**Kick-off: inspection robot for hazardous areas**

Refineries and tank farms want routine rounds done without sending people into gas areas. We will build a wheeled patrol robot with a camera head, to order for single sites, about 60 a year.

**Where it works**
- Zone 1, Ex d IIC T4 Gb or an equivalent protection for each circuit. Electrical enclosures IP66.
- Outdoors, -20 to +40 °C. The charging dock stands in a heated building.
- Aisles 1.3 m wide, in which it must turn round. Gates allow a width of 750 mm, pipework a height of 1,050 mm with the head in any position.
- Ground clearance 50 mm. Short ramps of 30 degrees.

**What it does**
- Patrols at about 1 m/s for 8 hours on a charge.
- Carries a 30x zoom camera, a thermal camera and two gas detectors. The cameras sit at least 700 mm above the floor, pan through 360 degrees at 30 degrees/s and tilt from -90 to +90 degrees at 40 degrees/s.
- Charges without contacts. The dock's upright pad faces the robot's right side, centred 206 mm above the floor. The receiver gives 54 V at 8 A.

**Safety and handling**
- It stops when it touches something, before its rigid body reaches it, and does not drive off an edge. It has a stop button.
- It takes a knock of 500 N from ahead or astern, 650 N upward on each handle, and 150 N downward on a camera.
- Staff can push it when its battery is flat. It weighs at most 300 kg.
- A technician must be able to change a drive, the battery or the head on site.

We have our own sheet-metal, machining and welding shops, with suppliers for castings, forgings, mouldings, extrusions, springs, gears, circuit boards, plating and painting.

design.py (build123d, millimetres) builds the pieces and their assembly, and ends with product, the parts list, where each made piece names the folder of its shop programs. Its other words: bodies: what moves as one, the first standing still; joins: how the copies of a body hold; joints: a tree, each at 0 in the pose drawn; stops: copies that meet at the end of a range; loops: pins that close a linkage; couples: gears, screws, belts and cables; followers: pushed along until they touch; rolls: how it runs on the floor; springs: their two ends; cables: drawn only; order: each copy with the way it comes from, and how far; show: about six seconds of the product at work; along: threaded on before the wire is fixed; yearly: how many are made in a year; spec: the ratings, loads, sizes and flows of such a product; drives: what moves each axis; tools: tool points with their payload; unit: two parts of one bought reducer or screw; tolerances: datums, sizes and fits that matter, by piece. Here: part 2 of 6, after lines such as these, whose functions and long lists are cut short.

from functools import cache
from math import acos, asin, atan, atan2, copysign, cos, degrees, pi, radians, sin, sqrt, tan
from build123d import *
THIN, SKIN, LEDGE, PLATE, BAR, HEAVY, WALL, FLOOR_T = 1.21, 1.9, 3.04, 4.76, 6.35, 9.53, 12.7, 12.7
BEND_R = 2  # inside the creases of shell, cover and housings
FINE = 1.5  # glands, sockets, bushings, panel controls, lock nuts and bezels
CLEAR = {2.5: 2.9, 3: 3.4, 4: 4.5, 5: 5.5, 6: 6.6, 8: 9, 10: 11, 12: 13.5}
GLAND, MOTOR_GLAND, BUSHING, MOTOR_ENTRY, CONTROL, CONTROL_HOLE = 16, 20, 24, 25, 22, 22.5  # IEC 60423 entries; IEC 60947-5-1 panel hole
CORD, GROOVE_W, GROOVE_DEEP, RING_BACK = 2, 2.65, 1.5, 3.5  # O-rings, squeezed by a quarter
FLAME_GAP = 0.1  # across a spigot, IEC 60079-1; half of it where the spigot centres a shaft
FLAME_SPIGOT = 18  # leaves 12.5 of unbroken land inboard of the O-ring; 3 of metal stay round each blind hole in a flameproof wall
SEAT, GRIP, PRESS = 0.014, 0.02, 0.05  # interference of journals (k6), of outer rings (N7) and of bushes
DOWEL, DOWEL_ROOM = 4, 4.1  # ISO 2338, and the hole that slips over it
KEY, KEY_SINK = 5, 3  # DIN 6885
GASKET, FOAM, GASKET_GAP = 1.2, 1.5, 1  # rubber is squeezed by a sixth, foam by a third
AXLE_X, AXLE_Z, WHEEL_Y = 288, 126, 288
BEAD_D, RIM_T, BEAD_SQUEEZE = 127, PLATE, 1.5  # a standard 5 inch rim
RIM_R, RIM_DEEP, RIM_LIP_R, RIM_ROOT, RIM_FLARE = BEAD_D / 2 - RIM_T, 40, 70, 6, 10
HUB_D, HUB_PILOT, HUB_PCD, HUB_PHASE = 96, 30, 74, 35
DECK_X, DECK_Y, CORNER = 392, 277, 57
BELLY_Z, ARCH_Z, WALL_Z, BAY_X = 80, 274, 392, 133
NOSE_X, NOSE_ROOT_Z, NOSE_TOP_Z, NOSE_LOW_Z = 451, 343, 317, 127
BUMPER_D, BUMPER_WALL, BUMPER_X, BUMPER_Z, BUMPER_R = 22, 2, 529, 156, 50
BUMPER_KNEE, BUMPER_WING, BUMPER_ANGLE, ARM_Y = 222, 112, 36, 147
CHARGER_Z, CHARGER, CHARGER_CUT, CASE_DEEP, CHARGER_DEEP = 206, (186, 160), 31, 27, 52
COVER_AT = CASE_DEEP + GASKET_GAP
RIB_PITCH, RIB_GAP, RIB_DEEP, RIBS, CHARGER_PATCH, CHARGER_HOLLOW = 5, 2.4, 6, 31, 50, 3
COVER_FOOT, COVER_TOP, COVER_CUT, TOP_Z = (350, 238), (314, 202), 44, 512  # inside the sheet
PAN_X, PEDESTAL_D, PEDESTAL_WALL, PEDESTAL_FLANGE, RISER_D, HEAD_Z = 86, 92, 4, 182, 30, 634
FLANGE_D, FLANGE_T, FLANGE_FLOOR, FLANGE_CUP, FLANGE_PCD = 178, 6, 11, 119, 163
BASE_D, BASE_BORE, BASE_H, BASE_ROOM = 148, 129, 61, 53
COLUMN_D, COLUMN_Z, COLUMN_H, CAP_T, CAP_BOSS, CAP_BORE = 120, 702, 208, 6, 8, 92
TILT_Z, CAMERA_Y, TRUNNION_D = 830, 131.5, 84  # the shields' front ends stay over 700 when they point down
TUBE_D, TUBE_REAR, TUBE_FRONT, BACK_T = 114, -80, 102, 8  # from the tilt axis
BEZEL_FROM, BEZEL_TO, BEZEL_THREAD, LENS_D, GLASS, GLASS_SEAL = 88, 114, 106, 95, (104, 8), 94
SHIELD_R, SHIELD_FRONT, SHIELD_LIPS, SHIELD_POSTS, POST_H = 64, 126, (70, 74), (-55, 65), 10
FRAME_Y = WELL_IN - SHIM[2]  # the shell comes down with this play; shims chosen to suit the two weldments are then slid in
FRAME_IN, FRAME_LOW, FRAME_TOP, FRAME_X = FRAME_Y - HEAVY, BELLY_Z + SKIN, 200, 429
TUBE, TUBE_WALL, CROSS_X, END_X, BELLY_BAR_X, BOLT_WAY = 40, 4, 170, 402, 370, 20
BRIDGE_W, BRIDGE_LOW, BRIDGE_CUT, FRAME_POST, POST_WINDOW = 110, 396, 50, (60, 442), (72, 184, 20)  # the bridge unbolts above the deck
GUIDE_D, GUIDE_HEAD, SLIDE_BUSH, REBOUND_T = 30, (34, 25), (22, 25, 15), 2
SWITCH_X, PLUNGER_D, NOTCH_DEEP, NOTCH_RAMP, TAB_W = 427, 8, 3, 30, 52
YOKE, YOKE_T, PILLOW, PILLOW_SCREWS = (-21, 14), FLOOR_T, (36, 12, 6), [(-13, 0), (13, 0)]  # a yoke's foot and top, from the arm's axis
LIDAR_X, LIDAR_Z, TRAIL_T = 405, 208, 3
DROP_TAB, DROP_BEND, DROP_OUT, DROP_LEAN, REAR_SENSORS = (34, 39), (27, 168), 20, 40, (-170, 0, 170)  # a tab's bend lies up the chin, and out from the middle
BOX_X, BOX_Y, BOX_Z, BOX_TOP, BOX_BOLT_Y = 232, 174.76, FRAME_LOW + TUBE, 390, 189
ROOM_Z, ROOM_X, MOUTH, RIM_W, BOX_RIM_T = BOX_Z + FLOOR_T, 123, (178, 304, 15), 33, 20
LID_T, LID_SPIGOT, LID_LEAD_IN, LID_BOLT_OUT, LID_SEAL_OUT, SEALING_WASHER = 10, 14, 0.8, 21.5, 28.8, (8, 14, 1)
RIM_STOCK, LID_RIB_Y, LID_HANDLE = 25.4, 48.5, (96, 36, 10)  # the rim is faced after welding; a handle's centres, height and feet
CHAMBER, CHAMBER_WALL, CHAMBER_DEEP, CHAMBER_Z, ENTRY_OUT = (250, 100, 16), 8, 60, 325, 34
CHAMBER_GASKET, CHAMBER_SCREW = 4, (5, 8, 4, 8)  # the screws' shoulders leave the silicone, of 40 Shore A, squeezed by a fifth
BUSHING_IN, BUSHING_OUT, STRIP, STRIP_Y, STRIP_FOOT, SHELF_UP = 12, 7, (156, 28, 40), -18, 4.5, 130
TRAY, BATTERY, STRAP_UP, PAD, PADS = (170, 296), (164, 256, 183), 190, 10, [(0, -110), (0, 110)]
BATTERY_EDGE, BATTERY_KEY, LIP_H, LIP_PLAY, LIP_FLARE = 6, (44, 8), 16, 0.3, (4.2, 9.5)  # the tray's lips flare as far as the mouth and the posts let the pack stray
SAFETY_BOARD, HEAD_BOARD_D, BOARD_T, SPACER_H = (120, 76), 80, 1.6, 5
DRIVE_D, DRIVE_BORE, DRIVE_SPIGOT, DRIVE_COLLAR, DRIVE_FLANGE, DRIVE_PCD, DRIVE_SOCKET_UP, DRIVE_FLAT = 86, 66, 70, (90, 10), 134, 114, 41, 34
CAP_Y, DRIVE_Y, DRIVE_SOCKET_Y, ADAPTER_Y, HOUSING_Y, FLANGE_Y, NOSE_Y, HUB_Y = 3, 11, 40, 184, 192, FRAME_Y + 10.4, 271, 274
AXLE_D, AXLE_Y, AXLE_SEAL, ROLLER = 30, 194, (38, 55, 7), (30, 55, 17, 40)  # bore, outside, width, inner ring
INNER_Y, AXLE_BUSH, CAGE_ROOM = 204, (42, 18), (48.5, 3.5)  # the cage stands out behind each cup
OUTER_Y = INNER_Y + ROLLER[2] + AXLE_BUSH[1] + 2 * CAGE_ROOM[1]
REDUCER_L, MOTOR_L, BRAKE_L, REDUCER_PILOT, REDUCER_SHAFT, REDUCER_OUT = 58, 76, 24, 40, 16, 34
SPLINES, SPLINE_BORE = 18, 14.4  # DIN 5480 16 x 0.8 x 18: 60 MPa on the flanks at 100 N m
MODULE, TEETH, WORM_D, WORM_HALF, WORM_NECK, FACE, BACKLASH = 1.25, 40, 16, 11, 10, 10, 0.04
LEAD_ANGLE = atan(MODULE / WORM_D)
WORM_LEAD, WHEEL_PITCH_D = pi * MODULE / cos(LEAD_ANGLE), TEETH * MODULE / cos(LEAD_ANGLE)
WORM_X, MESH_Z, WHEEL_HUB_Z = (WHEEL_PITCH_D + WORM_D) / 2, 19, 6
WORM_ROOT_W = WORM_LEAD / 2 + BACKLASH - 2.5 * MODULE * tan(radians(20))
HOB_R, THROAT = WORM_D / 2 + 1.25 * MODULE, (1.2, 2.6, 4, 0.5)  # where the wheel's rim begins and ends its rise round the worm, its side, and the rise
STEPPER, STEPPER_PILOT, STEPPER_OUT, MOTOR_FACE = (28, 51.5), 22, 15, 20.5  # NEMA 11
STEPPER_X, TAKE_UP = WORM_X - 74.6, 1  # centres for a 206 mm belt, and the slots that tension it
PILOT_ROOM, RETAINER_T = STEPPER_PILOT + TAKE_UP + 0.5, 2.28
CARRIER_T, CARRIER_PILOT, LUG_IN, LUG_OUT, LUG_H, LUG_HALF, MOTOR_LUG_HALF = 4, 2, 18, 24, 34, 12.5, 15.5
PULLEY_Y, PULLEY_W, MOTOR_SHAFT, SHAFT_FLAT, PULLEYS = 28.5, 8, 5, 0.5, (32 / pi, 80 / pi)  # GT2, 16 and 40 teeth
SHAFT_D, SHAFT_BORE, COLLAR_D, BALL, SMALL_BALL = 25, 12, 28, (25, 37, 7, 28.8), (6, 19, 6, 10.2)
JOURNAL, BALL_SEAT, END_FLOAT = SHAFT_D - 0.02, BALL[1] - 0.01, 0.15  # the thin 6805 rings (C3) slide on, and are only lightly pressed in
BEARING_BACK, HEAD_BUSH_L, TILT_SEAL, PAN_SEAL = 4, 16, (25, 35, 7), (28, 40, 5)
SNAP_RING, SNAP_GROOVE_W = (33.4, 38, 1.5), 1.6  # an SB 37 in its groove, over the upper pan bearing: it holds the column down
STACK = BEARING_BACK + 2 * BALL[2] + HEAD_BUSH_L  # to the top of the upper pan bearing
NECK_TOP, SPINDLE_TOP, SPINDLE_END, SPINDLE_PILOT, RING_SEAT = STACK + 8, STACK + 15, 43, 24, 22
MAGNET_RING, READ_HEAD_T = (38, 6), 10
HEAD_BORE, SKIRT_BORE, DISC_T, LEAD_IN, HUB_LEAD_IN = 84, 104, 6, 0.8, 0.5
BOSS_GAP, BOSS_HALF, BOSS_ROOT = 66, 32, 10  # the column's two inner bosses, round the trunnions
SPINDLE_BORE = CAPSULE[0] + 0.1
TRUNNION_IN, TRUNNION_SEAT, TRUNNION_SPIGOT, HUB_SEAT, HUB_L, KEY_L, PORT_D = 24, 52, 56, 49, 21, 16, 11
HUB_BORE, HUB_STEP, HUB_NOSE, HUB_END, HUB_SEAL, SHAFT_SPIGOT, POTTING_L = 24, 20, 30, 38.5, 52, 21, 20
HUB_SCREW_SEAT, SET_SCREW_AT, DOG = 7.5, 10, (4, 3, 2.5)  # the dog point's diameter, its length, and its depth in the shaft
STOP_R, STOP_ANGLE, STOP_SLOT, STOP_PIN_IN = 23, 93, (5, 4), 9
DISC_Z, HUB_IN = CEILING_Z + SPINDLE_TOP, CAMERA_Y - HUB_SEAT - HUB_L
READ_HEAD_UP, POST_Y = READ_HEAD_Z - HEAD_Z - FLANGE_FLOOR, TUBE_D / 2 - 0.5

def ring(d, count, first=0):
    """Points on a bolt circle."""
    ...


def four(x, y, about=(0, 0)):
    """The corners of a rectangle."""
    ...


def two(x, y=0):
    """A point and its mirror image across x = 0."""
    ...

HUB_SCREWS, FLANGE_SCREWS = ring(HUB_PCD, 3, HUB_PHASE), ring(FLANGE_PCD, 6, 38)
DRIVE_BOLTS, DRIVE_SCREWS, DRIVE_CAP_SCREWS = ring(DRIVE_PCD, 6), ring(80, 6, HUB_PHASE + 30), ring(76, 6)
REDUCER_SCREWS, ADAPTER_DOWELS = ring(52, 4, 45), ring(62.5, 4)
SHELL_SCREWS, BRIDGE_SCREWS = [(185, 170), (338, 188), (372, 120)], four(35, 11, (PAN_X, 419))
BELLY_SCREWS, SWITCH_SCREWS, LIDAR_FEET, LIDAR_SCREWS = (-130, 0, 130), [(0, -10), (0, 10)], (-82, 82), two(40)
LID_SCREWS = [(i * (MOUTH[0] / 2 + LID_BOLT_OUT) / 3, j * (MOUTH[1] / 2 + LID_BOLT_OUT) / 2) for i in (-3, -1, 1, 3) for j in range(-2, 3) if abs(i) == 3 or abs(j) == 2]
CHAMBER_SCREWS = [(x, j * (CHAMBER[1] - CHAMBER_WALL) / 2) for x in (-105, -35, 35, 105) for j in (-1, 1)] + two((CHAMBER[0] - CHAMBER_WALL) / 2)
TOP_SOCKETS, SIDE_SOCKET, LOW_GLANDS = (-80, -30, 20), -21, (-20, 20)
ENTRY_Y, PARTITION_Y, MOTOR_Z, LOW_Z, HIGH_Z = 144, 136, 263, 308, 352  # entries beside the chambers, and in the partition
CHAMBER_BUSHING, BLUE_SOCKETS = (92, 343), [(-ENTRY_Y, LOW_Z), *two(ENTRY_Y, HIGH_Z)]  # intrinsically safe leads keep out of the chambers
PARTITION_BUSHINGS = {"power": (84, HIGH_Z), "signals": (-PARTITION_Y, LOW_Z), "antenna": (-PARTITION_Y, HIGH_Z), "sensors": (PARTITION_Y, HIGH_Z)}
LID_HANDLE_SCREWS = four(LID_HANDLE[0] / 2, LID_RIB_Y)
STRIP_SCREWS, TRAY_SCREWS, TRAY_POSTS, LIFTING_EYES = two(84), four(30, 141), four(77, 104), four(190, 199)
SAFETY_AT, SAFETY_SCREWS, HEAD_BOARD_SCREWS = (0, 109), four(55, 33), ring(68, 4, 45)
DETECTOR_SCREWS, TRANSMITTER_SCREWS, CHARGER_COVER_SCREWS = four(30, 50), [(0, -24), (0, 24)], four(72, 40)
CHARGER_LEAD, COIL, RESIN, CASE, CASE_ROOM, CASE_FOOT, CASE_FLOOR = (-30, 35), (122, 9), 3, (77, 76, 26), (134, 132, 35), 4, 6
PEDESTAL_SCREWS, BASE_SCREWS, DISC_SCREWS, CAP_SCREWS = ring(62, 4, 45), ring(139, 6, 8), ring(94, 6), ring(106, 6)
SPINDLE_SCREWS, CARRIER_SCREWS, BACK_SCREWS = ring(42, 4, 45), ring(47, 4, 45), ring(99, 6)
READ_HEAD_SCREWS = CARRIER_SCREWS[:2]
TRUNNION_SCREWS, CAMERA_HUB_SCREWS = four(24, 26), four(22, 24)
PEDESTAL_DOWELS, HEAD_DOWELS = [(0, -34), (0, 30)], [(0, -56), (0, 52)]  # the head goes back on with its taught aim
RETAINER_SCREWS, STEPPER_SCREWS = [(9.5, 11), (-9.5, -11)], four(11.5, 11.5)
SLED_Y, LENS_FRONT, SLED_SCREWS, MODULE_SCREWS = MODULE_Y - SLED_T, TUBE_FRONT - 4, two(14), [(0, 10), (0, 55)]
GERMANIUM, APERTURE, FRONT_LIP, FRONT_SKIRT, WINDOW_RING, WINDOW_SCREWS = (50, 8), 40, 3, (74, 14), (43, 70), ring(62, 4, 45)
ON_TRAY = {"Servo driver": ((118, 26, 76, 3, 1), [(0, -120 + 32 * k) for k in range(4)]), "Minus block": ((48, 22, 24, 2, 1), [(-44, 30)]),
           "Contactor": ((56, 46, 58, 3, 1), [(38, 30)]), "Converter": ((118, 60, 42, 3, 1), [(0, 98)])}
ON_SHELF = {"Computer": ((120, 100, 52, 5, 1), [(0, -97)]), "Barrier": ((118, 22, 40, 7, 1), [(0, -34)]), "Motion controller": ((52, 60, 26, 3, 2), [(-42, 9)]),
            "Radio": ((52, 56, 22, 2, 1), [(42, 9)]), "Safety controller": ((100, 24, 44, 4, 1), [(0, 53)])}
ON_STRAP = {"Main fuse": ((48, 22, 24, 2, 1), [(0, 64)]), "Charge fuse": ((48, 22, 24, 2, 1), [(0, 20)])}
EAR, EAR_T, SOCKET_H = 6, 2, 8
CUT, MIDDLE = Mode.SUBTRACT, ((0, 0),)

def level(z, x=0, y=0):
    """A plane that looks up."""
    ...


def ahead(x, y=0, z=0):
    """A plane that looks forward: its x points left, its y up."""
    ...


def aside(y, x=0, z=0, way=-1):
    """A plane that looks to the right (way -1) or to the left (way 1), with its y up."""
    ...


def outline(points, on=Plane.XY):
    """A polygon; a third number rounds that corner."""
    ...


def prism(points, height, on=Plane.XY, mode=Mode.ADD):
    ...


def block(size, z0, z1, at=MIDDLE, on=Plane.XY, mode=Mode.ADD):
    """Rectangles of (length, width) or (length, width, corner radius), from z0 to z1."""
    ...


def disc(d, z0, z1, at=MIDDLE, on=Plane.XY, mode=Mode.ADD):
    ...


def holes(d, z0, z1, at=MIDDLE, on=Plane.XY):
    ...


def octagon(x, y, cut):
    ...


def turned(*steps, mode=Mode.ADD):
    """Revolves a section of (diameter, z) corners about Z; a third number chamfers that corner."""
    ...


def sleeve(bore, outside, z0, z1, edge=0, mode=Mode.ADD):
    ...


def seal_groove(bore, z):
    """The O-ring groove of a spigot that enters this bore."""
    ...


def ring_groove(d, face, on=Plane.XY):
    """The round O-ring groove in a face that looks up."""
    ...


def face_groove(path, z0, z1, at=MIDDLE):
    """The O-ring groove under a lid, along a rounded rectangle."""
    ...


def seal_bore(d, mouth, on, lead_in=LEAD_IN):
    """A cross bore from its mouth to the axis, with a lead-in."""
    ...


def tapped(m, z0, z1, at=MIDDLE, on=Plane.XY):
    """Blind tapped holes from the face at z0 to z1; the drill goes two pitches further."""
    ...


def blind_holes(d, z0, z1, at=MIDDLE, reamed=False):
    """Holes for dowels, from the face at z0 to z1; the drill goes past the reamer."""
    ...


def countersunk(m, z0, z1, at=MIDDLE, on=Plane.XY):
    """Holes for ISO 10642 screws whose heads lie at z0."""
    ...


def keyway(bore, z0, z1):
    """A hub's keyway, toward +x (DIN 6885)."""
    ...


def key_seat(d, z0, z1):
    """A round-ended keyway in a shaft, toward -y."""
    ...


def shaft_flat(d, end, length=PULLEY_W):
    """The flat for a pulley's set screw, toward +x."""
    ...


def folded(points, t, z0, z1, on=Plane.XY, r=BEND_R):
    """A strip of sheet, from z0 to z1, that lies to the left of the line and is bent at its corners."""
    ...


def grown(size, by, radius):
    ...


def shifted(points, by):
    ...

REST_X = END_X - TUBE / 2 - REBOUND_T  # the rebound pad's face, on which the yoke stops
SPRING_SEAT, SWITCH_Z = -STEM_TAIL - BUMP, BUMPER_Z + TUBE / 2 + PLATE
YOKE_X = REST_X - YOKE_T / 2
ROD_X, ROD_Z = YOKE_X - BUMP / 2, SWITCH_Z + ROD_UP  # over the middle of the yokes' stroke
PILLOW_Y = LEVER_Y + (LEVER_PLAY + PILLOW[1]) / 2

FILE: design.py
def rib_grooves():
    """The ends of each groove; those in the middle stop at a plain round patch."""
    out, stop = CHARGER[0] / 2 + 3, (CHARGER_PATCH + RIB_GAP) / 2
    rows = [(k - RIBS // 2) * RIB_PITCH for k in range(RIBS)]
    return ([((-out, y), (out, y)) for y in rows if abs(y) > stop]
            + [((way * out, y), (way * sqrt(stop**2 - y**2), y)) for way in (-1, 1) for y in rows if abs(y) < stop])


def make_charger_cover():
    """Of static-dissipative acetal (under 1 gigaohm, IEC 60079-0), earthed by its four screws."""
    thick, corners = CHARGER_DEEP - COVER_AT, octagon(CHARGER[0] / 2, CHARGER[1] / 2, CHARGER_CUT)
    with BuildPart() as cover:
        with BuildSketch():
            with BuildLine():
                for k in range(0, 8, 2):
                    SagittaArc(corners[k - 1], corners[k], CHARGER_HOLLOW)
                    Line(corners[k], corners[k + 1])
            make_face()
        extrude(amount=thick)
        with BuildSketch(level(thick)):
            for (first, y), (last, _) in rib_grooves():
                with Locations(((first + last) / 2, y)):
                    SlotCenterToCenter(abs(last - first), RIB_GAP)
        extrude(amount=-RIB_DEEP, mode=CUT)
        holes(COIL[0] + 2 * RESIN, 0, COIL[1] + RESIN)
        tapped(4, 0, 13.5, CHARGER_COVER_SCREWS)
    return cover.part


# Frame
def make_frame_plate():
    face, axles = level(0, y=-AXLE_Z), two(AXLE_X)
    post = [(PAN_X + way * FRAME_POST[0], z, 10) for way in (1, -1) for z in (FRAME_TOP, FRAME_POST[1])[::way]]
    end = [(DECK_X + 2, FRAME_LOW), (FRAME_X, 112), (FRAME_X, FRAME_TOP, 10)]
    with BuildPart() as plate:
        prism(end + post + [(-p[0], *p[1:]) for p in end[::-1]], HEAVY, face)
        disc(DRIVE_FLANGE + 8, 0, HEAVY, axles)
        holes(DRIVE_COLLAR[0] + 0.5, 0, HEAVY, axles)
        block((DRIVE_FLAT, 36, 5), 0, HEAVY, two(AXLE_X, DRIVE_SOCKET_UP), mode=CUT)  # a drive comes out with its socket on
        holes(10, 0, HEAVY, [p for axle in axles for p in shifted(DRIVE_BOLTS, axle)])
        block((250, 62, 20), 0, HEAVY, [(0, 141)], face, CUT)
        block(POST_WINDOW, 0, HEAVY, [(PAN_X, FRAME_TOP + 4 + POST_WINDOW[1] / 2)], face, CUT)
        holes(6, 0, HEAVY, [p for x, z in SHELL_SCREWS for p in two(x, z)], face)
        holes(CLEAR[6], 0, HEAVY, BRIDGE_SCREWS, face)
    return plate.part


def square_tube():
    inside = TUBE - 2 * TUBE_WALL
    block((TUBE, TUBE, 2 * TUBE_WALL), -FRAME_IN, FRAME_IN, on=aside(0))
    block((inside, inside, TUBE_WALL), -FRAME_IN, FRAME_IN, on=aside(0), mode=CUT)


def make_cross_tube():
    bolts = [(0, -BOX_BOLT_Y), (0, BOX_BOLT_Y)]
    with BuildPart() as tube:
        square_tube()
        holes(CLEAR[12], 0, TUBE / 2, bolts)
        holes(BOLT_WAY, -TUBE / 2, 0, bolts)  # lets the bolt's head in
        holes(4, -TUBE / 2, 0, [(0, y) for y in BELLY_SCREWS])
    return tube.part


def make_end_tube():
    with BuildPart() as tube:
        square_tube()
        holes(GUIDE_D, -TUBE / 2, TUBE / 2, two(ARM_Y), ahead(0))
        holes(4, 0, TUBE / 2, [(0, y) for y in LIDAR_FEET])
    return tube.part


def make_belly_bar():
    with BuildPart() as bar:
        block((24, 2 * FRAME_IN), 0, BAR)
        holes(4, 0, BAR, [(0, y) for y in BELLY_SCREWS])
        holes(8, 0, BAR, [(YOKE_X - BELLY_BAR_X, y) for y in (-ARM_Y, ARM_Y)])  # lets the yokes' screws and their driver through
    return bar.part


def make_switch_tab():
    """Carries the switch and the torsion rod; its leg seats the spring and ends the bumper's stroke."""
    leg = REST_X + SPRING_SEAT - SWITCH_X
    with BuildPart() as tab:
        folded([(leg, -TUBE / 2 - 9), (leg, 0), (13, 0)], PLATE, -TAB_W / 2, TAB_W / 2, aside(0), r=5)
        holes(PLUNGER_D + 1, 0, PLATE)
        holes(4, 0, PLATE, SWITCH_SCREWS + [p for side in (-1, 1) for p in shifted(PILLOW_SCREWS, (ROD_X - SWITCH_X, side * (ARM_Y - PILLOW_Y)))])
        holes(5, -PLATE, 0, on=ahead(leg, z=-TUBE / 2))
    return tab.part


def make_bridge():
    half = [(FRAME_IN, BRIDGE_LOW + SKIN - TOP_Z), (FRAME_IN, -BRIDGE_CUT), (FRAME_IN - BRIDGE_CUT, 0)]
    with BuildPart() as bridge:
        folded(half + [(-y, z) for y, z in half[::-1]], BAR, -BRIDGE_W / 2, BRIDGE_W / 2, ahead(0), r=8)
        holes(RISER_D, -BAR, 0)
        holes(6, -BAR, 0, PEDESTAL_SCREWS)
        holes(DOWEL, -BAR, 0, PEDESTAL_DOWELS)
        holes(6, -FRAME_IN, FRAME_IN, BRIDGE_SCREWS, aside(0, -PAN_X, SKIN - TOP_Z))
    return bridge.part


BELLY_HOLES = [(i * x, y) for x in (CROSS_X, BELLY_BAR_X) for i in (-1, 1) for y in BELLY_SCREWS]
EARTH_AT, CHIN_X, CHIN_TIP = (-CROSS_X, 0), DECK_X + 2, (NOSE_X - 2, NOSE_LOW_Z - BELLY_Z - 2)
CHINS = [Plane((way * CHIN_X, 0, 0), (way * (CHIN_TIP[0] - CHIN_X), 0, CHIN_TIP[1]), (way * CHIN_TIP[1], 0, CHIN_X - CHIN_TIP[0])) for way in (1, -1)]
DROP_BENDS = [Plane(chin.from_local_coords((DROP_BEND[0], side * DROP_BEND[1])), chin.y_dir * side, chin.x_dir * -side) for chin in CHINS for side in (1, -1)]
DROP_SEATS = [bend.location * Rot(0, 0, DROP_LEAN) * aside(0, DROP_OUT).location for bend in DROP_BENDS]


def make_belly_plate():
    """A tab at each side of each chin aims a drop sensor into its wheel's track, 200 before the axle."""
    (wide, long), lean, relief = DROP_TAB, radians(DROP_LEAN), 2.5
    with BuildPart() as belly:
        folded([(-CHIN_TIP[0], CHIN_TIP[1]), (-CHIN_X, 0), (CHIN_X, 0), CHIN_TIP], SKIN, 1 - FRAME_IN, FRAME_IN - 1, aside(0))
        block((2 * (BAY_X - SKIN - 1), 2 * (DECK_Y - SKIN - 1), 3), 0, SKIN)  # closes the two bays
        holes(CLEAR[4] + 0.5, 0, SKIN, BELLY_HOLES)
        for bend, seat in zip(DROP_BENDS, DROP_SEATS):
            block((2 * long, 4 * SKIN), -wide / 2 - relief, wide / 2 + relief, [(long - relief, 0)], bend, CUT)
            folded([(-2 * relief, 0), (0, 0), (long * cos(lean), long * sin(lean))], SKIN, -wide / 2, wide / 2, bend)
            holes(CONTROL_HOLE, -SKIN, 0, on=Plane(seat))
    return belly.part


def make_lidar_bracket():
    high = LIDAR_Z - BUMPER_Z - TUBE / 2 - SKIN
    with BuildPart() as bracket:
        folded([(-94, 0), (-66, 0), (-66, high), (66, high), (66, 0), (94, 0)], SKIN, -18, 18, ahead(0))
        holes(CLEAR[4] + 0.5, 0, SKIN, [(0, y) for y in LIDAR_FEET])
        holes(CLEAR[4], high, high + SKIN, [(x, y) for y, x in LIDAR_SCREWS])
    return bracket.part


# Flameproof box
ROOMS, BOX_H, BOX_WALL = two(ROOM_X), BOX_TOP - ROOM_Z, level(0, y=-ROOM_Z)
CHAMBER_ROOM = grown(CHAMBER, -CHAMBER_WALL, CHAMBER[2] - CHAMBER_WALL)
LID_SEAL = grown(MOUTH, LID_SEAL_OUT, LID_SEAL_OUT - LID_BOLT_OUT)


def make_box_floor():
    with BuildPart() as floor:
        block((2 * BOX_X + 16, 2 * BOX_Y + 16, 6), 0, FLOOR_T)
        block((44, 2 * BOX_BOLT_Y + 32, 8), 0, FLOOR_T, two(CROSS_X))
        holes(12, 0, FLOOR_T, four(CROSS_X, BOX_BOLT_Y))
        tapped(5, FLOOR_T, FLOOR_T - 6.8, [p for room in ROOMS for p in shifted(TRAY_SCREWS, room)])
    return floor.part


def make_box_side():
    with BuildPart() as side:
        block((2 * (BOX_X - WALL), BOX_H), 0, WALL, [(0, BOX_H / 2)])
    return side.part


def make_box_end():
    with BuildPart() as end:
        block((2 * BOX_Y, BOX_H), 0, WALL, [(0, BOX_H / 2)])
        holes(BUSHING, 0, WALL, [CHAMBER_BUSHING], BOX_WALL)
        holes(MOTOR_GLAND, 0, WALL, two(ENTRY_Y, MOTOR_Z), BOX_WALL)
        holes(GLAND, 0, WALL, BLUE_SOCKETS, BOX_WALL)
        tapped(3, WALL, WALL - 4.5, shifted(STRIP_SCREWS, (STRIP_Y, CHAMBER_Z)), BOX_WALL)
    return end.part


def make_box_partition():
    with BuildPart() as partition:
        block((2 * (BOX_Y - WALL), BOX_H), 0, WALL, [(0, BOX_H / 2)])
        holes(BUSHING, 0, WALL, PARTITION_BUSHINGS.values(), BOX_WALL)
        holes(MOTOR_GLAND, 0, WALL, two(PARTITION_Y, MOTOR_Z), BOX_WALL)
    return partition.part


def make_box_rim():
    outside, (eye_x, eye_y) = grown((2 * ROOM_X + MOUTH[0], MOUTH[1]), RIM_W, RIM_W - LID_BOLT_OUT), LIFTING_EYES[-1]
    with BuildPart() as rim:
        block(outside, 0, BOX_RIM_T)
        block((24, 2 * eye_y + 20, 10), 0, RIM_STOCK, two(eye_x))
        block((outside[0], outside[1] + 4), BOX_RIM_T, RIM_STOCK, mode=CUT)  # the lugs stay unfaced
        holes(CLEAR[6], 0, RIM_STOCK, LIFTING_EYES)
        block(MOUTH, 0, BOX_RIM_T, ROOMS, mode=CUT)
        face_groove(LID_SEAL, BOX_RIM_T - GROOVE_DEEP, BOX_RIM_T, ROOMS)
        tapped(8, BOX_RIM_T, BOX_RIM_T - 12, [p for room in ROOMS for p in shifted(LID_SCREWS, room)])
    return rim.part


def make_box_lid():
    """Spigot and flange each give over half of the flame path of 25 (IEC 60079-1, IIC); the O-ring lies outside the screws, clear of it."""
    with BuildPart() as lid:
        block(grown(MOUTH, RIM_W, RIM_W - LID_BOLT_OUT), 0, LID_T)
        block(grown(MOUTH, -FLAME_GAP / 2, MOUTH[2] - FLAME_GAP / 2), -LID_SPIGOT, 0)
        chamfer(lid.faces().sort_by(Axis.Z)[0].edges(), LID_LEAD_IN)
        block((MOUTH[0] - 24, 86, 12), -LID_SPIGOT, 0, [(0, k * LID_RIB_Y) for k in (-2, 0, 2)], mode=CUT)  # leaves two ribs
        tapped(5, LID_T, LID_T - 8, LID_HANDLE_SCREWS)
        holes(CLEAR[8], 0, LID_T, LID_SCREWS)
    return lid.part


def make_chamber():
    with BuildPart() as chamber:
        block(CHAMBER, 0, CHAMBER_DEEP)
        block(CHAMBER_ROOM, 0, CHAMBER_DEEP, mode=CUT)
        holes(GLAND, -CHAMBER[1] / 2, 0, [(x, ENTRY_OUT) for x in TOP_SOCKETS], aside(0))
        holes(GLAND, 0, CHAMBER[1] / 2, [(x, ENTRY_OUT) for x in LOW_GLANDS], aside(0))
        holes(GLAND, 0, CHAMBER[0] / 2, [(SIDE_SOCKET, ENTRY_OUT)], ahead(0))
        tapped(4, CHAMBER_DEEP, CHAMBER_DEEP - 10, CHAMBER_SCREWS)
    return chamber.part


def make_chamber_lid():
    with BuildPart() as lid:
        block(grown(CHAMBER, 4, CHAMBER[2]), 0, PLATE)
        holes(CLEAR[5], 0, PLATE, CHAMBER_SCREWS)
    return lid.part


def make_chamber_gasket():
    with BuildPart() as gasket:
        block(grown(CHAMBER, 2, CHAMBER[2]), 0, CHAMBER_GASKET)
        block(grown(CHAMBER_ROOM, -2, CHAMBER_ROOM[2]), 0, CHAMBER_GASKET, mode=CUT)
        holes(CHAMBER_SCREW[0], 0, CHAMBER_GASKET, CHAMBER_SCREWS)
    return gasket.part


def unit_screws(units):
    return [p for size, places in units.values() for place in places for p in shifted(two(size[0] / 2 + EAR), place)]


def make_tray():
    """Lies flat on the box's floor, and leads the drivers' heat into it."""
    with BuildPart() as tray:
        block((*TRAY, 12), 0, BAR)
        holes(CLEAR[5], 0, BAR, TRAY_SCREWS)
        holes(5, 0, BAR, TRAY_POSTS)
        holes(4, 0, BAR, unit_screws(ON_TRAY))
    return tray.part


def make_shelf():
    with BuildPart() as shelf:
        block((*TRAY, 12), 0, PLATE)
        holes(CLEAR[5], 0, PLATE, TRAY_POSTS)
        holes(4, 0, PLATE, unit_screws(ON_SHELF))
        holes(3, 0, PLATE, shifted(SAFETY_SCREWS, SAFETY_AT))
    return shelf.part


def lip(side, out, flare):
    """From the tip of a flared lip down to the tray's floor."""
    out += SKIN + LIP_PLAY
    return [(side * (out + flare), LIP_H + 18), (side * out, LIP_H), (side * out, 0)]


def make_battery_tray():
    """The lip that stands in the pack's groove lets it in one way round only."""
    (x, y), (across, along) = (size / 2 for size in BATTERY[:2]), LIP_FLARE
    with BuildPart() as tray:
        folded(lip(-1, x, across) + lip(1, x, across)[::-1], SKIN, 28 - y, y - 28, aside(0))
        folded(lip(-1, y - BATTERY_KEY[1] + BEND_R - LIP_PLAY, along) + lip(1, y, along)[::-1], SKIN, -18, 18, ahead(0))
        block((28, TRAY[1] + 4, 4), 0, SKIN, two(35))
        holes(CLEAR[5], 0, SKIN, TRAY_SCREWS)
    return tray.part


def make_battery_strap():
    with BuildPart() as strap:
        block((84, TRAY[1], 6), 0, PLATE)
        holes(CLEAR[5] + 0.5, 0, PLATE, TRAY_SCREWS)
        holes(4, 0, PLATE, unit_screws(ON_STRAP))
    return strap.part


def make_battery_pad():
    with BuildPart() as pad:
        block((80, 30, 4), 0, PAD)
    return pad.part


def make_safety_board():
    with BuildPart() as board:
        block(SAFETY_BOARD, 0, BOARD_T)
        holes(3.2, 0, BOARD_T, SAFETY_SCREWS)
    return board.part


# Wheel drive, with Z outward along the axle
DRIVE_RING_Y, CAP_RING_Y, DRIVE_CAP_SPIGOT = FRAME_Y - 4, DRIVE_Y + 9.3, 12
HUB_FACE_Y = WHEEL_Y - RIM_T


def make_drive_tube():
    length, step = FRAME_Y - DRIVE_Y, ADAPTER_Y - DRIVE_Y - 0.2  # the step stays clear, so that the end face closes
    top, (collar, wide) = aside(DRIVE_D / 2, z=DRIVE_SOCKET_Y - DRIVE_Y, way=1), DRIVE_COLLAR
    with BuildPart() as tube:
        turned((DRIVE_BORE, 0, 1), (DRIVE_D, 0, 0.5), (DRIVE_D, length - wide), (collar, length - wide, 1), (collar, length, 0.5), (DRIVE_SPIGOT, length, 0.8),
               (DRIVE_SPIGOT, step), (DRIVE_BORE, step))
        block((DRIVE_D, DRIVE_FLAT), DRIVE_SOCKET_UP - DRIVE_D / 2, 0, on=top, mode=CUT)  # the socket's seat
        holes(MOTOR_ENTRY, -14, 0, on=top)
        tapped(4, 0, 10, DRIVE_CAP_SCREWS)
        tapped(4, length, length - 7, DRIVE_SCREWS)
    return tube.part


def make_drive_cap():
    """Spigot and face give a flame path of 15 outboard of the O-ring; the encoder's lead passes between the spigot and the brake."""
    lip, spigot = DRIVE_Y - CAP_Y, DRIVE_BORE - FLAME_GAP
    end = lip + DRIVE_CAP_SPIGOT
    with BuildPart() as cap:
        turned((0, 0), (DRIVE_D, 0), (DRIVE_D, lip), (spigot, lip), (spigot, end, 0.5), (58, end, 1), (58, lip), (0, lip))
        seal_groove(DRIVE_BORE, CAP_RING_Y - CAP_Y)
        holes(CLEAR[4], 0, lip, DRIVE_CAP_SCREWS)
        holes(7.5, 0, 4, DRIVE_CAP_SCREWS)
    return cap.part


def make_adapter():
    """Its dowel holes are drilled and reamed together with those of its bearing housing, and the two stay a pair."""
    thick = HOUSING_Y - ADAPTER_Y
    with BuildPart() as adapter:
        sleeve(REDUCER_PILOT, DRIVE_SPIGOT - FLAME_GAP, 0, thick, 0.5)
        countersunk(5, thick, 0, REDUCER_SCREWS)
        holes(DOWEL, 0, thick, ADAPTER_DOWELS)
    return adapter.part


def make_bearing_housing():
    back, flange, nose, inner, outer = (y - FRAME_Y for y in (HOUSING_Y, FLANGE_Y, NOSE_Y, INNER_Y + ROLLER[2], OUTER_Y))
    spigot, seat, (cage, deep) = DRIVE_SPIGOT - FLAME_GAP, ROLLER[1] - GRIP, CAGE_ROOM
    with BuildPart() as housing:
        turned((seat, back, 0.5), (spigot, back, 0.5), (spigot, 0), (DRIVE_FLANGE, 0, 0.5), (DRIVE_FLANGE, flange, 1), (68, flange), (68, nose, 1),
               (seat, nose, 1), (seat, outer), (cage, outer), (cage, outer - deep), (AXLE_BUSH[0], outer - deep, 0.5), (AXLE_BUSH[0], inner + deep),
               (cage, inner + deep), (cage, inner), (seat, inner))
        seal_groove(DRIVE_SPIGOT, DRIVE_RING_Y - FRAME_Y)
        holes(CLEAR[10], 0, flange, DRIVE_BOLTS)
        holes(CLEAR[4], 0, flange, DRIVE_SCREWS)
        blind_holes(DOWEL, back, back + 9, ADAPTER_DOWELS)
    return housing.part


AXLE_THREAD, AXLE_KEYED = INNER_Y + 2 - AXLE_Y, ADAPTER_Y + REDUCER_OUT + 1 - AXLE_Y
AXLE_SLOT = (-KEY, AXLE_THREAD + 1)  # for the tab washer
AXLE_STEPS = [y - AXLE_Y for y in (OUTER_Y + ROLLER[2], HUB_Y, HUB_FACE_Y)]


def splines(play=0):
    """The section of the axle's splined bore; less the play, that of the reducer's shaft."""
    corners = [(SPLINE_BORE, -1.1), (REDUCER_SHAFT, -0.5), (REDUCER_SHAFT, 0.5), (SPLINE_BORE, 1.1)]
    return [p for tooth in zip(*[ring(d - play, SPLINES, degrees(2 * beside / d)) for d, beside in corners]) for p in tooth]


def make_axle():
    shoulder, hub, face = AXLE_STEPS
    journal, pilot, socket = AXLE_D + SEAT, HUB_PILOT - 0.3, AXLE_KEYED + 6
    with BuildPart() as axle:
        turned((SPLINE_BORE, 0, 1), (AXLE_D, 0, 1), (AXLE_D, AXLE_THREAD), (journal, AXLE_THREAD + 1), (journal, shoulder), (AXLE_SEAL[0], shoulder, 0.8),
               (AXLE_SEAL[0], hub, 1.5), (HUB_D, hub, 0.5), (HUB_D, face, 0.5), (pilot, face), (pilot, face + 8, 0.5), (0, face + 8), (0, socket), (SPLINE_BORE, socket))
        prism(splines(), AXLE_KEYED, mode=CUT)
        key_seat(AXLE_D, *AXLE_SLOT)
        holes(8, hub, face, HUB_SCREWS)
        holes(CLEAR[8], hub, face, DRIVE_SCREWS)  # lets the driver through
    return axle.part


def make_axle_bush():
    with BuildPart() as bush:
        sleeve(AXLE_D + 0.2, AXLE_BUSH[0] + PRESS, 0.5, AXLE_BUSH[1] - 0.5, 0.5)
    return bush.part


# Wheel
RIM_INSIDE = [(HUB_PILOT / 2, RIM_T), (RIM_R, RIM_T, RIM_ROOT), (RIM_R, RIM_DEEP, RIM_FLARE), (RIM_LIP_R, RIM_DEEP)]
RIM_OUTSIDE = [(RIM_LIP_R, RIM_DEEP - RIM_T), (RIM_R + RIM_T, RIM_DEEP - RIM_T, RIM_FLARE - RIM_T), (RIM_R + RIM_T, 0, RIM_ROOT + RIM_T), (HUB_PILOT / 2, 0)]


def make_rim_half():
    with BuildPart() as rim:
        revolve(outline(RIM_INSIDE + RIM_OUTSIDE, Plane.XZ), Axis.Z)
        holes(CLEAR[8], 0, RIM_T, ring(HUB_PCD, 3))
    return rim.part


def make_wheel_plate():
    with BuildPart() as plate:
        with BuildSketch() as lobes:
            Circle(HUB_D / 2 + 2)
            with PolarLocations(56, 3, HUB_PHASE + 60):
                Circle(25, mode=CUT)
            fillet([v for v in lobes.vertices() if abs(v.Y) > 1], 8)
        extrude(amount=BAR)
        countersunk(8, BAR, 0, HUB_SCREWS)
    return plate.part


# Head
def make_head_flange():
    spigot, top = BASE_BORE - FLAME_GAP, FLANGE_T + FLAME_SPIGOT
    with BuildPart() as flange:
        turned((0, 0), (FLANGE_D, 0, 0.5), (FLANGE_D, FLANGE_T, 0.5), (spigot, FLANGE_T), (spigot, top, 0.5), (FLANGE_CUP, top, 0.5), (FLANGE_CUP, FLANGE_FLOOR), (0, FLANGE_FLOOR))
        seal_groove(BASE_BORE, FLANGE_T + RING_BACK)
        holes(GLAND, 0, FLANGE_FLOOR)
        countersunk(5, FLANGE_T, 0, FLANGE_SCREWS)
        countersunk(4, 0, FLANGE_T, BASE_SCREWS)
        tapped(3, FLANGE_FLOOR, FLANGE_FLOOR - 6, READ_HEAD_SCREWS)
        blind_holes(DOWEL_ROOM, 0, 5, HEAD_DOWELS)
    return flange.part


def make_head_base():
    pilot, shoulder, seal, top = (BASE_ROOM + z for z in (CARRIER_PILOT + 0.2, BEARING_BACK, NECK_TOP - PAN_SEAL[2], NECK_TOP))
    with BuildPart() as base:
        turned((BASE_BORE, 0, 1), (BASE_D, 0), (BASE_D, BASE_H, 1.5), (56, BASE_H, 2), (56, top, 1), (PAN_SEAL[1], top, 0.5), (PAN_SEAL[1], seal), (BALL_SEAT, seal, 0.5),
               (BALL_SEAT, shoulder), (33, shoulder), (33, pilot), (BALL[1], pilot), (BALL[1], BASE_ROOM), (BASE_BORE, BASE_ROOM))
        holes(SNAP_RING[1], BASE_ROOM + STACK, BASE_ROOM + STACK + SNAP_GROOVE_W)
        tapped(4, 0, 12, BASE_SCREWS)
        tapped(3, BASE_ROOM, BASE_ROOM + 8, CARRIER_SCREWS)
    return base.part


def make_column():
    """Its inner bosses give each trunnion 14 of unbroken land inboard of the O-ring."""
    step, mouth, axis = DISC_Z + DISC_T - COLUMN_Z, COLUMN_H - FLAME_SPIGOT - 1, TILT_Z - COLUMN_Z
    with BuildPart() as column:
        turned((SKIRT_BORE, 0, 1), (COLUMN_D, 0, 0.5), (COLUMN_D, COLUMN_H, 0.3), (CAP_BORE, COLUMN_H, 1), (CAP_BORE, mouth), (HEAD_BORE, mouth, 1),
               (HEAD_BORE, step, 1), (SKIRT_BORE, step))
        disc(HEAD_BORE, axis - BOSS_HALF, axis + BOSS_HALF)
        with BuildSketch(level(axis)) as between_bosses:
            Circle(HEAD_BORE / 2 - 0.25)
            Rectangle(HEAD_BORE, BOSS_GAP, mode=Mode.INTERSECT)
            fillet([v for v in between_bosses.vertices() if abs(v.Y) > 1], BOSS_ROOT)
        extrude(amount=BOSS_HALF, both=True, mode=CUT)
        for way in (-1, 1):
            side = aside(0, z=axis, way=way)
            holes(TRUNNION_D + 0.5, TRUNNION_SEAT, COLUMN_D, on=side)
            seal_bore(TRUNNION_SPIGOT, TRUNNION_SEAT, side)
            tapped(4, TRUNNION_SEAT, TRUNNION_SEAT - 8, TRUNNION_SCREWS, side)
        tapped(4, step, step + 12, DISC_SCREWS)
        tapped(4, COLUMN_H, COLUMN_H - 12, CAP_SCREWS)
    return column.part

def make_column_floor():
    spigot, top = HEAD_BORE - FLAME_GAP, DISC_T + FLAME_SPIGOT
    with BuildPart() as floor:
        turned((SPINDLE_PILOT, 0, 0.5), (SKIRT_BORE - 1, 0, 0.5), (SKIRT_BORE - 1, DISC_T, 0.5), (spigot, DISC_T), (spigot, top, 0.5), (SPINDLE_PILOT, top, 3))
        seal_groove(HEAD_BORE, DISC_T + RING_BACK)
        holes(CLEAR[4], 0, DISC_T, DISC_SCREWS)
        tapped(4, 0, 9, SPINDLE_SCREWS)
    return floor.part


def make_column_cap():
    """The O-ring lies on the spigot, inboard of the screws; below it the flame path is 12.5 long."""
    spigot = CAP_BORE - FLAME_GAP
    with BuildPart() as cap:
        turned((0, -CAP_BOSS), (HEAD_BORE, -CAP_BOSS), (HEAD_BORE, -FLAME_SPIGOT, 0.5), (spigot, -FLAME_SPIGOT, 0.5), (spigot, 0), (COLUMN_D, 0, 0.3),
               (COLUMN_D, CAP_T, 1.5), (0, CAP_T))
        seal_groove(CAP_BORE, -RING_BACK)
        countersunk(4, CAP_T, 0, CAP_SCREWS)
        tapped(3, -CAP_BOSS, 0, HEAD_BOARD_SCREWS)
    return cap.part


def make_trunnion():
    seat, end, spigot = TRUNNION_SEAT - TRUNNION_IN, COLUMN_D / 2 - TRUNNION_IN, TRUNNION_SPIGOT - FLAME_GAP / 2
    bush_end = BEARING_BACK + BALL[2] + HEAD_BUSH_L
    with BuildPart() as trunnion:
        turned((BALL_SEAT, 0, 0.5), (spigot, 0, 1), (spigot, seat), (TRUNNION_D, seat, 0.5), (TRUNNION_D, end, 0.5), (27, end), (27, bush_end + TILT_SEAL[2]),
               (TILT_SEAL[1], bush_end + TILT_SEAL[2]), (TILT_SEAL[1], bush_end), (BALL_SEAT, bush_end))
        seal_groove(TRUNNION_SPIGOT, seat - RING_BACK)
        holes(CLEAR[4], seat, end, TRUNNION_SCREWS)
        holes(7.5, end - 4, end, TRUNNION_SCREWS)
        tapped(3, 0, 9, CARRIER_SCREWS)
        blind_holes(DOWEL, end, end - STOP_PIN_IN, [(STOP_R, 0)], reamed=True)
    return trunnion.part


SPINDLE_THREAD = (MESH_Z + FACE / 2 - 2, SPINDLE_END - MAGNET_RING[1])


def make_pan_spindle():
    pilot, top = SPINDLE_PILOT - FLAME_GAP / 2, -SPINDLE_TOP
    with BuildPart() as spindle:
        turned((SPINDLE_BORE, top - FLAME_SPIGOT, 1), (pilot, top - FLAME_SPIGOT, 0.5), (pilot, top), (54, top, 0.5), (54, top + 5, 0.5), (COLLAR_D, top + 5), (COLLAR_D, -STACK, 0.3),
               (JOURNAL, -STACK), (JOURNAL, SPINDLE_THREAD[1], 1), (RING_SEAT, SPINDLE_THREAD[1]), (RING_SEAT, SPINDLE_END, 0.5), (SPINDLE_BORE, SPINDLE_END, 0.5))
        seal_groove(SPINDLE_PILOT, top - RING_BACK)
        key_seat(SHAFT_D, WHEEL_HUB_Z + 1, SPINDLE_END + KEY)
        countersunk(4, top + 5, top, SPINDLE_SCREWS)
    return spindle.part


HUB_KEYS, DOG_HOLES = ([TRUNNION_IN + way * (HUB_IN + z) for way in (-1, 1)] for z in (0.5 + KEY_L / 2, SET_SCREW_AT))
WHEEL_KEY, CABLE_PORT, SHAFT_RING_Y = WHEEL_HUB_Z + 1 + KEY_L / 2, MESH_Z + FACE / 2 + 8, HUB_IN + HUB_STEP + 2.5


def make_tilt_shaft():
    """Each end stops on the step in its hub, and has 14 of unbroken land beyond key and O-ring."""
    seat, spigot, wheel = HUB_BORE - 0.03, SHAFT_SPIGOT - FLAME_GAP, MESH_Z + FACE / 2
    collar, shoulder, tip = 2 * TRUNNION_IN + BEARING_BACK - END_FLOAT, HUB_IN + HUB_STEP, HUB_IN + HUB_END
    end = [(JOURNAL, HUB_IN - 2), (seat, HUB_IN - 0.5), (seat, shoulder, 0.3), (spigot, shoulder), (spigot, tip, 0.5), (SHAFT_BORE, tip, 0.5)]  # from the middle
    right, left = ([(d, TRUNNION_IN + way * y, *edge) for d, y, *edge in end] for way in (-1, 1))
    with BuildPart() as shaft:
        turned(*right[::-1], (JOURNAL, wheel), (COLLAR_D, wheel), (COLLAR_D, collar, 0.3), (JOURNAL, collar), *left)
        for way, middle, dog in zip((-1, 1), HUB_KEYS, DOG_HOLES):
            seal_groove(SHAFT_SPIGOT, TRUNNION_IN + way * SHAFT_RING_Y)
            key_seat(HUB_BORE, middle - KEY_L / 2, middle + KEY_L / 2)
            holes(DOG[0] + 0.1, HUB_BORE / 2 - DOG[2], HUB_BORE, on=Plane((0, 0, dog), z_dir=(way, 0, 0)))
        key_seat(SHAFT_D, WHEEL_KEY - KEY_L / 2, WHEEL_KEY + KEY_L / 2)
        holes(PORT_D, -COLLAR_D, 0, on=ahead(0, z=CABLE_PORT))  # the camera cables enter from below
    return shaft.part


def flame_bush(journal):
    """The flame path of a head shaft; its ends are relieved to clear the inner rings."""
    bore, outside = journal + 2 * FLAME_GAP, BALL_SEAT + PRESS
    turned((bore, 0.5), (32, 0.5), (32, 0), (outside, 0, 0.4), (outside, HEAD_BUSH_L, 0.4), (32, HEAD_BUSH_L), (32, HEAD_BUSH_L - 0.5), (bore, HEAD_BUSH_L - 0.5))


def make_head_bush():
    with BuildPart() as bush:
        flame_bush(SHAFT_D)
    return bush.part


def make_pan_bush():
    with BuildPart() as bush:
        flame_bush(COLLAR_D)
    return bush.part


def make_bearing_spacer():
    """Carries the spindle nut's force from one inner ring to the other, past the balls."""
    with BuildPart() as spacer:
        sleeve(SHAFT_D, COLLAR_D, 0, HEAD_BUSH_L, 0.3)
    return spacer.part


def make_wheel_spacer():
    with BuildPart() as spacer:
        sleeve(SHAFT_D + 0.1, BALL[3] - 0.2, 0, BEARING_BACK + WHEEL_HUB_Z, 0.3)
    return spacer.part


def tooth_gap(z):
    """One gap of the worm wheel at height z: a helical gear's below the worm's axis, and above it the envelope of the worm's own section."""
    pitch, out, up = WHEEL_PITCH_D / 2, WHEEL_PITCH_D / 2 + 1.2 * MODULE + THROAT[3], max(z, 0)
    touch, lean, advance = (WORM_D + MODULE) / 2, tan(radians(20)), WORM_LEAD / 2 / pi
    root, wrap = WORM_X - sqrt(HOB_R**2 - up**2), asin(up / touch)
    middle = pi / TEETH + (advance * wrap + (z - up) * tan(LEAD_ANGLE)) / pitch

    def flank(radius, side):
        pressure = atan(lean * cos(wrap) + side * advance * sin(wrap) / touch)
        width = WORM_LEAD / 4 + BACKLASH / 2 - lean * MODULE / 2 + (touch * cos(wrap) - WORM_D / 2) * tan(pressure)
        roll = acos(min(pitch * cos(pressure) / radius, 1))
        half = width / pitch + tan(roll) - roll - tan(pressure) + pressure
        return radius * cos(middle + side * half), radius * sin(middle + side * half)

    with BuildSketch(level(z)) as gap:
        with BuildLine():
            for side in (-1, 1):
                ThreePointArc(*[flank(radius, side) for radius in (root, (root + out) / 2, out)])
            for radius in (root, out):
                Line(flank(radius, -1), flank(radius, 1))
        make_face()
    return gap.sketch


def worm_wheel_blank():
    tip, hub, half, bore = WHEEL_PITCH_D + 2 * MODULE, WHEEL_HUB_Z - MESH_Z, FACE / 2, SHAFT_D
    begin, end, side, rise = THROAT
    with BuildPart() as blank:
        turned((bore, hub, 0.3), (36, hub, 0.5), (36, -half), (tip, -half), (tip, begin), (tip + 2 * rise, end), (tip + 2 * rise, side), (36, side), (36, half), (bore, half, 0.5))
    return blank.part


def make_worm_wheel():
    """The throat wraps the worm, which bears on lines: at 5 N m, 280 MPa on two teeth and 390 on one.
    The hub's side is cut straight through, so that the wheel slides into mesh."""
    with BuildPart() as wheel:
        add(worm_wheel_blank())
        gap = loft([tooth_gap(z) for z in range(-FACE // 2 - 1, FACE // 2 + 1)], mode=Mode.PRIVATE)
        with PolarLocations(0, TEETH):
            add(gap, mode=CUT)
        keyway(SHAFT_D, WHEEL_HUB_Z - MESH_Z, FACE / 2)
    return wheel.part


def worm_blank():
    journal, tip, end = SMALL_BALL[0] + SEAT / 2, WORM_D + 2 * MODULE, PULLEY_Y + PULLEY_W
    with BuildPart() as blank:
        turned((0, -LUG_OUT), (journal, -LUG_OUT, 0.4), (journal, -LUG_IN), (WORM_NECK, -LUG_IN), (WORM_NECK, -WORM_HALF, 1), (tip, -WORM_HALF, 1),
               (tip, WORM_HALF, 1), (WORM_NECK, WORM_HALF, 1), (WORM_NECK, LUG_IN), (journal, LUG_IN), (journal, end, 0.4), (0, end))
    return blank.part


def make_worm():
    root, out = WORM_D / 2 - 1.25 * MODULE, WORM_D / 2 + 1.2 * MODULE
    mouth = WORM_ROOT_W / 2 + (out - root) * tan(radians(20))
    section = outline([(root, -WORM_ROOT_W / 2), (out, -mouth), (out, mouth), (root, WORM_ROOT_W / 2)], Plane.XZ)
    with BuildPart() as worm:
        add(worm_blank())
        with BuildLine(mode=Mode.PRIVATE) as path:
            Helix(WORM_LEAD, WORM_LEAD, WORM_D / 2)
        groove = sweep(section, path.line, is_frenet=True, mode=Mode.PRIVATE)
        for turn in range(-4, 3):
            with Locations((0, 0, (turn + 0.5) * WORM_LEAD)):
                add(groove, mode=CUT)
        shaft_flat(SMALL_BALL[0], PULLEY_Y + PULLEY_W)
    return worm.part


def cross_axis(x):
    """The plane across the worm's or the stepper's axis, in the middle of the carrier."""
    return Plane((x, 0, MESH_Z), (1, 0, 0), (0, 1, 0))


def make_worm_carrier():
    first, last = STEPPER_X - MOTOR_LUG_HALF, WORM_X + LUG_HALF
    thick, lug_y = LUG_OUT - LUG_IN, (LUG_IN + LUG_OUT) / 2
    with BuildPart() as carrier:
        block((last - first, 2 * LUG_OUT), 0, CARRIER_T, [((first + last) / 2, 0)])
        disc(BALL[1] - 0.06, -CARRIER_PILOT, 0)
        block((2 * LUG_HALF, thick), 0, LUG_H, [(WORM_X, -lug_y), (WORM_X, lug_y)])
        block((2 * MOTOR_LUG_HALF, LUG_OUT - MOTOR_FACE), 0, LUG_H, [(STEPPER_X, (MOTOR_FACE + LUG_OUT) / 2)])
        holes(31, -CARRIER_PILOT, CARRIER_T)
        holes(CLEAR[3], 0, CARRIER_T, CARRIER_SCREWS)
        holes(SMALL_BALL[1], -LUG_OUT, LUG_OUT, on=cross_axis(WORM_X))
        holes(3, -LUG_OUT, LUG_OUT, RETAINER_SCREWS, cross_axis(WORM_X))
        holes(PILOT_ROOM, MOTOR_FACE, LUG_OUT, on=cross_axis(STEPPER_X))
        with BuildSketch(cross_axis(STEPPER_X).offset(MOTOR_FACE)):
            with Locations(*STEPPER_SCREWS):
                SlotCenterToCenter(TAKE_UP, CLEAR[2.5])
        extrude(amount=LUG_OUT - MOTOR_FACE, mode=CUT)
    return carrier.part


def make_retainer():
    with BuildPart() as retainer:
        block((27, 30, 3), 0, RETAINER_T)
        holes(14, 0, RETAINER_T)
        holes(CLEAR[3], 0, RETAINER_T, RETAINER_SCREWS)
    return retainer.part


def make_head_board():
    with BuildPart() as board:
        disc(HEAD_BOARD_D, 0, BOARD_T)
        holes(3.2, 0, BOARD_T, HEAD_BOARD_SCREWS)
    return board.part


# Cameras: Z is the optical axis, with 0 on the tilt axis, and Y is up
HUB_KEYED, SET_SCREW_WAYS = KEY_L + 1, [ahead(0, z=SET_SCREW_AT), aside(0, z=SET_SCREW_AT, way=1)]  # on the key; into the shaft


def make_camera_hub():
    """Its nose passes the tube's wall: nose and face give a flame path of 15, inboard of O-ring and screws."""
    nose = HUB_NOSE - FLAME_GAP / 2
    with BuildPart() as hub:
        turned((HUB_BORE, 0, 0.5), (TRUNNION_D, 0, 0.5), (TRUNNION_D, HUB_L, 0.5), (nose, HUB_L), (nose, HUB_END, 0.8), (SHAFT_SPIGOT, HUB_END, 0.3),
               (SHAFT_SPIGOT, HUB_STEP, 0.5), (HUB_BORE, HUB_STEP))
        keyway(HUB_BORE, 0, HUB_KEYED)
        holes(CLEAR[4], 0, HUB_L, CAMERA_HUB_SCREWS)
        holes(7.5, 0, HUB_SCREW_SEAT, CAMERA_HUB_SCREWS)
        for way in SET_SCREW_WAYS:
            holes(6, HUB_BORE / 2 - 1, TRUNNION_D, on=way)
            holes(CLEAR[6], 28, TRUNNION_D, on=way)
        with BuildSketch():  # the stop pin runs in it, and ends the tilt before the shields reach the base
            with BuildLine(mode=Mode.PRIVATE):
                track = CenterArc((0, 0), STOP_R, 180 - STOP_ANGLE, 2 * STOP_ANGLE)
            SlotArc(track, STOP_SLOT[0])
        extrude(amount=STOP_SLOT[1], mode=CUT)
    return hub.part


def make_right_camera_tube():
    side, top = Plane((0, 0, 0), (0, 0, -1), (1, 0, 0)), aside(0, way=1)
    relief, posts = BEZEL_FROM + 4, [(0, z) for z in SHIELD_POSTS]
    with BuildPart() as tube:
        turned((HEAD_BORE, TUBE_REAR, 1), (TUBE_D, TUBE_REAR, 0.3), (TUBE_D, BEZEL_FROM, 0.3), (BEZEL_THREAD - 2.5, BEZEL_FROM), (BEZEL_THREAD - 2.5, relief),
               (BEZEL_THREAD, relief), (BEZEL_THREAD, TUBE_FRONT, 1), (HEAD_BORE, TUBE_FRONT, 0.5))
        ring_groove(GLASS_SEAL, TUBE_FRONT)
        holes(TRUNNION_D + 0.5, HUB_SEAT, TUBE_D, on=side)
        seal_bore(HUB_NOSE, HUB_SEAT, side, HUB_LEAD_IN)
        ring_groove(HUB_SEAL, HUB_SEAT, side)
        tapped(4, HUB_SEAT, HUB_SEAT - 8, CAMERA_HUB_SCREWS, side)
        tapped(4, TUBE_REAR, TUBE_REAR + 10, BACK_SCREWS)
        holes(10, POST_Y, TUBE_D, posts, top)
        tapped(4, POST_Y, POST_Y - 9, posts, top)
    return tube.part


def make_left_camera_tube():
    with BuildPart() as tube:
        add(make_right_camera_tube())
        mirror(about=Plane.YZ, mode=Mode.REPLACE)
    return tube.part


BEZEL_GAP, BEZEL_THREADED = 0.3, TUBE_FRONT + 2 - BEZEL_FROM  # it seats on the window, not on the shoulder


def make_bezel():
    length, lip, core = BEZEL_TO - BEZEL_FROM, TUBE_FRONT + GLASS[1] - BEZEL_FROM, BEZEL_THREAD - FINE
    with BuildPart() as bezel:
        turned((BEZEL_THREAD, BEZEL_GAP), (TUBE_D, BEZEL_GAP, 0.3), (TUBE_D, length, 1), (LENS_D, length, 0.5), (LENS_D, lip), (core, lip),
               (core, BEZEL_THREADED), (BEZEL_THREAD, BEZEL_THREADED))
    return bezel.part


GERMANIUM_Z = GLASS[1] - FRONT_LIP - GERMANIUM[1]
FRONT_BACK = GERMANIUM_Z - GASKET_GAP


def make_thermal_front():
    """The germanium is cemented behind its lip and spans only the aperture: 12 MPa at the test pressure of 1.5. The skirt is the flame path."""
    spigot, seat, lip, (skirt, deep) = HEAD_BORE - FLAME_GAP, GERMANIUM[0] + 0.2, GLASS[1] - FRONT_LIP, FRONT_SKIRT
    with BuildPart() as front:
        turned((seat, FRONT_BACK, 0.5), (skirt, FRONT_BACK), (skirt, -deep, 0.5), (spigot, -deep, 0.5), (spigot, 0), (GLASS[0], 0, 0.3), (*GLASS, 0.5),
               (APERTURE, GLASS[1], 0.5), (APERTURE, lip), (seat, lip))
        tapped(3, FRONT_BACK, FRONT_BACK + 6, WINDOW_SCREWS)
    return front.part


def make_window_ring():
    with BuildPart() as clamp:
        sleeve(*WINDOW_RING, 0, LEDGE)
        holes(CLEAR[3], 0, LEDGE, WINDOW_SCREWS)
    return clamp.part


def make_window_gasket():
    with BuildPart() as gasket:
        sleeve(WINDOW_RING[0], GERMANIUM[0], 0, GASKET)
    return gasket.part


def make_camera_back():
    spigot = HEAD_BORE - FLAME_GAP
    with BuildPart() as back:
        turned((0, -BACK_T), (TUBE_D, -BACK_T, 1), (TUBE_D, 0, 0.3), (spigot, 0), (spigot, FLAME_SPIGOT, 0.5), (0, FLAME_SPIGOT))
        seal_groove(HEAD_BORE, RING_BACK)
        countersunk(4, -BACK_T, 0, BACK_SCREWS)
        tapped(4, FLAME_SPIGOT, FLAME_SPIGOT - 10, SLED_SCREWS)
    return back.part
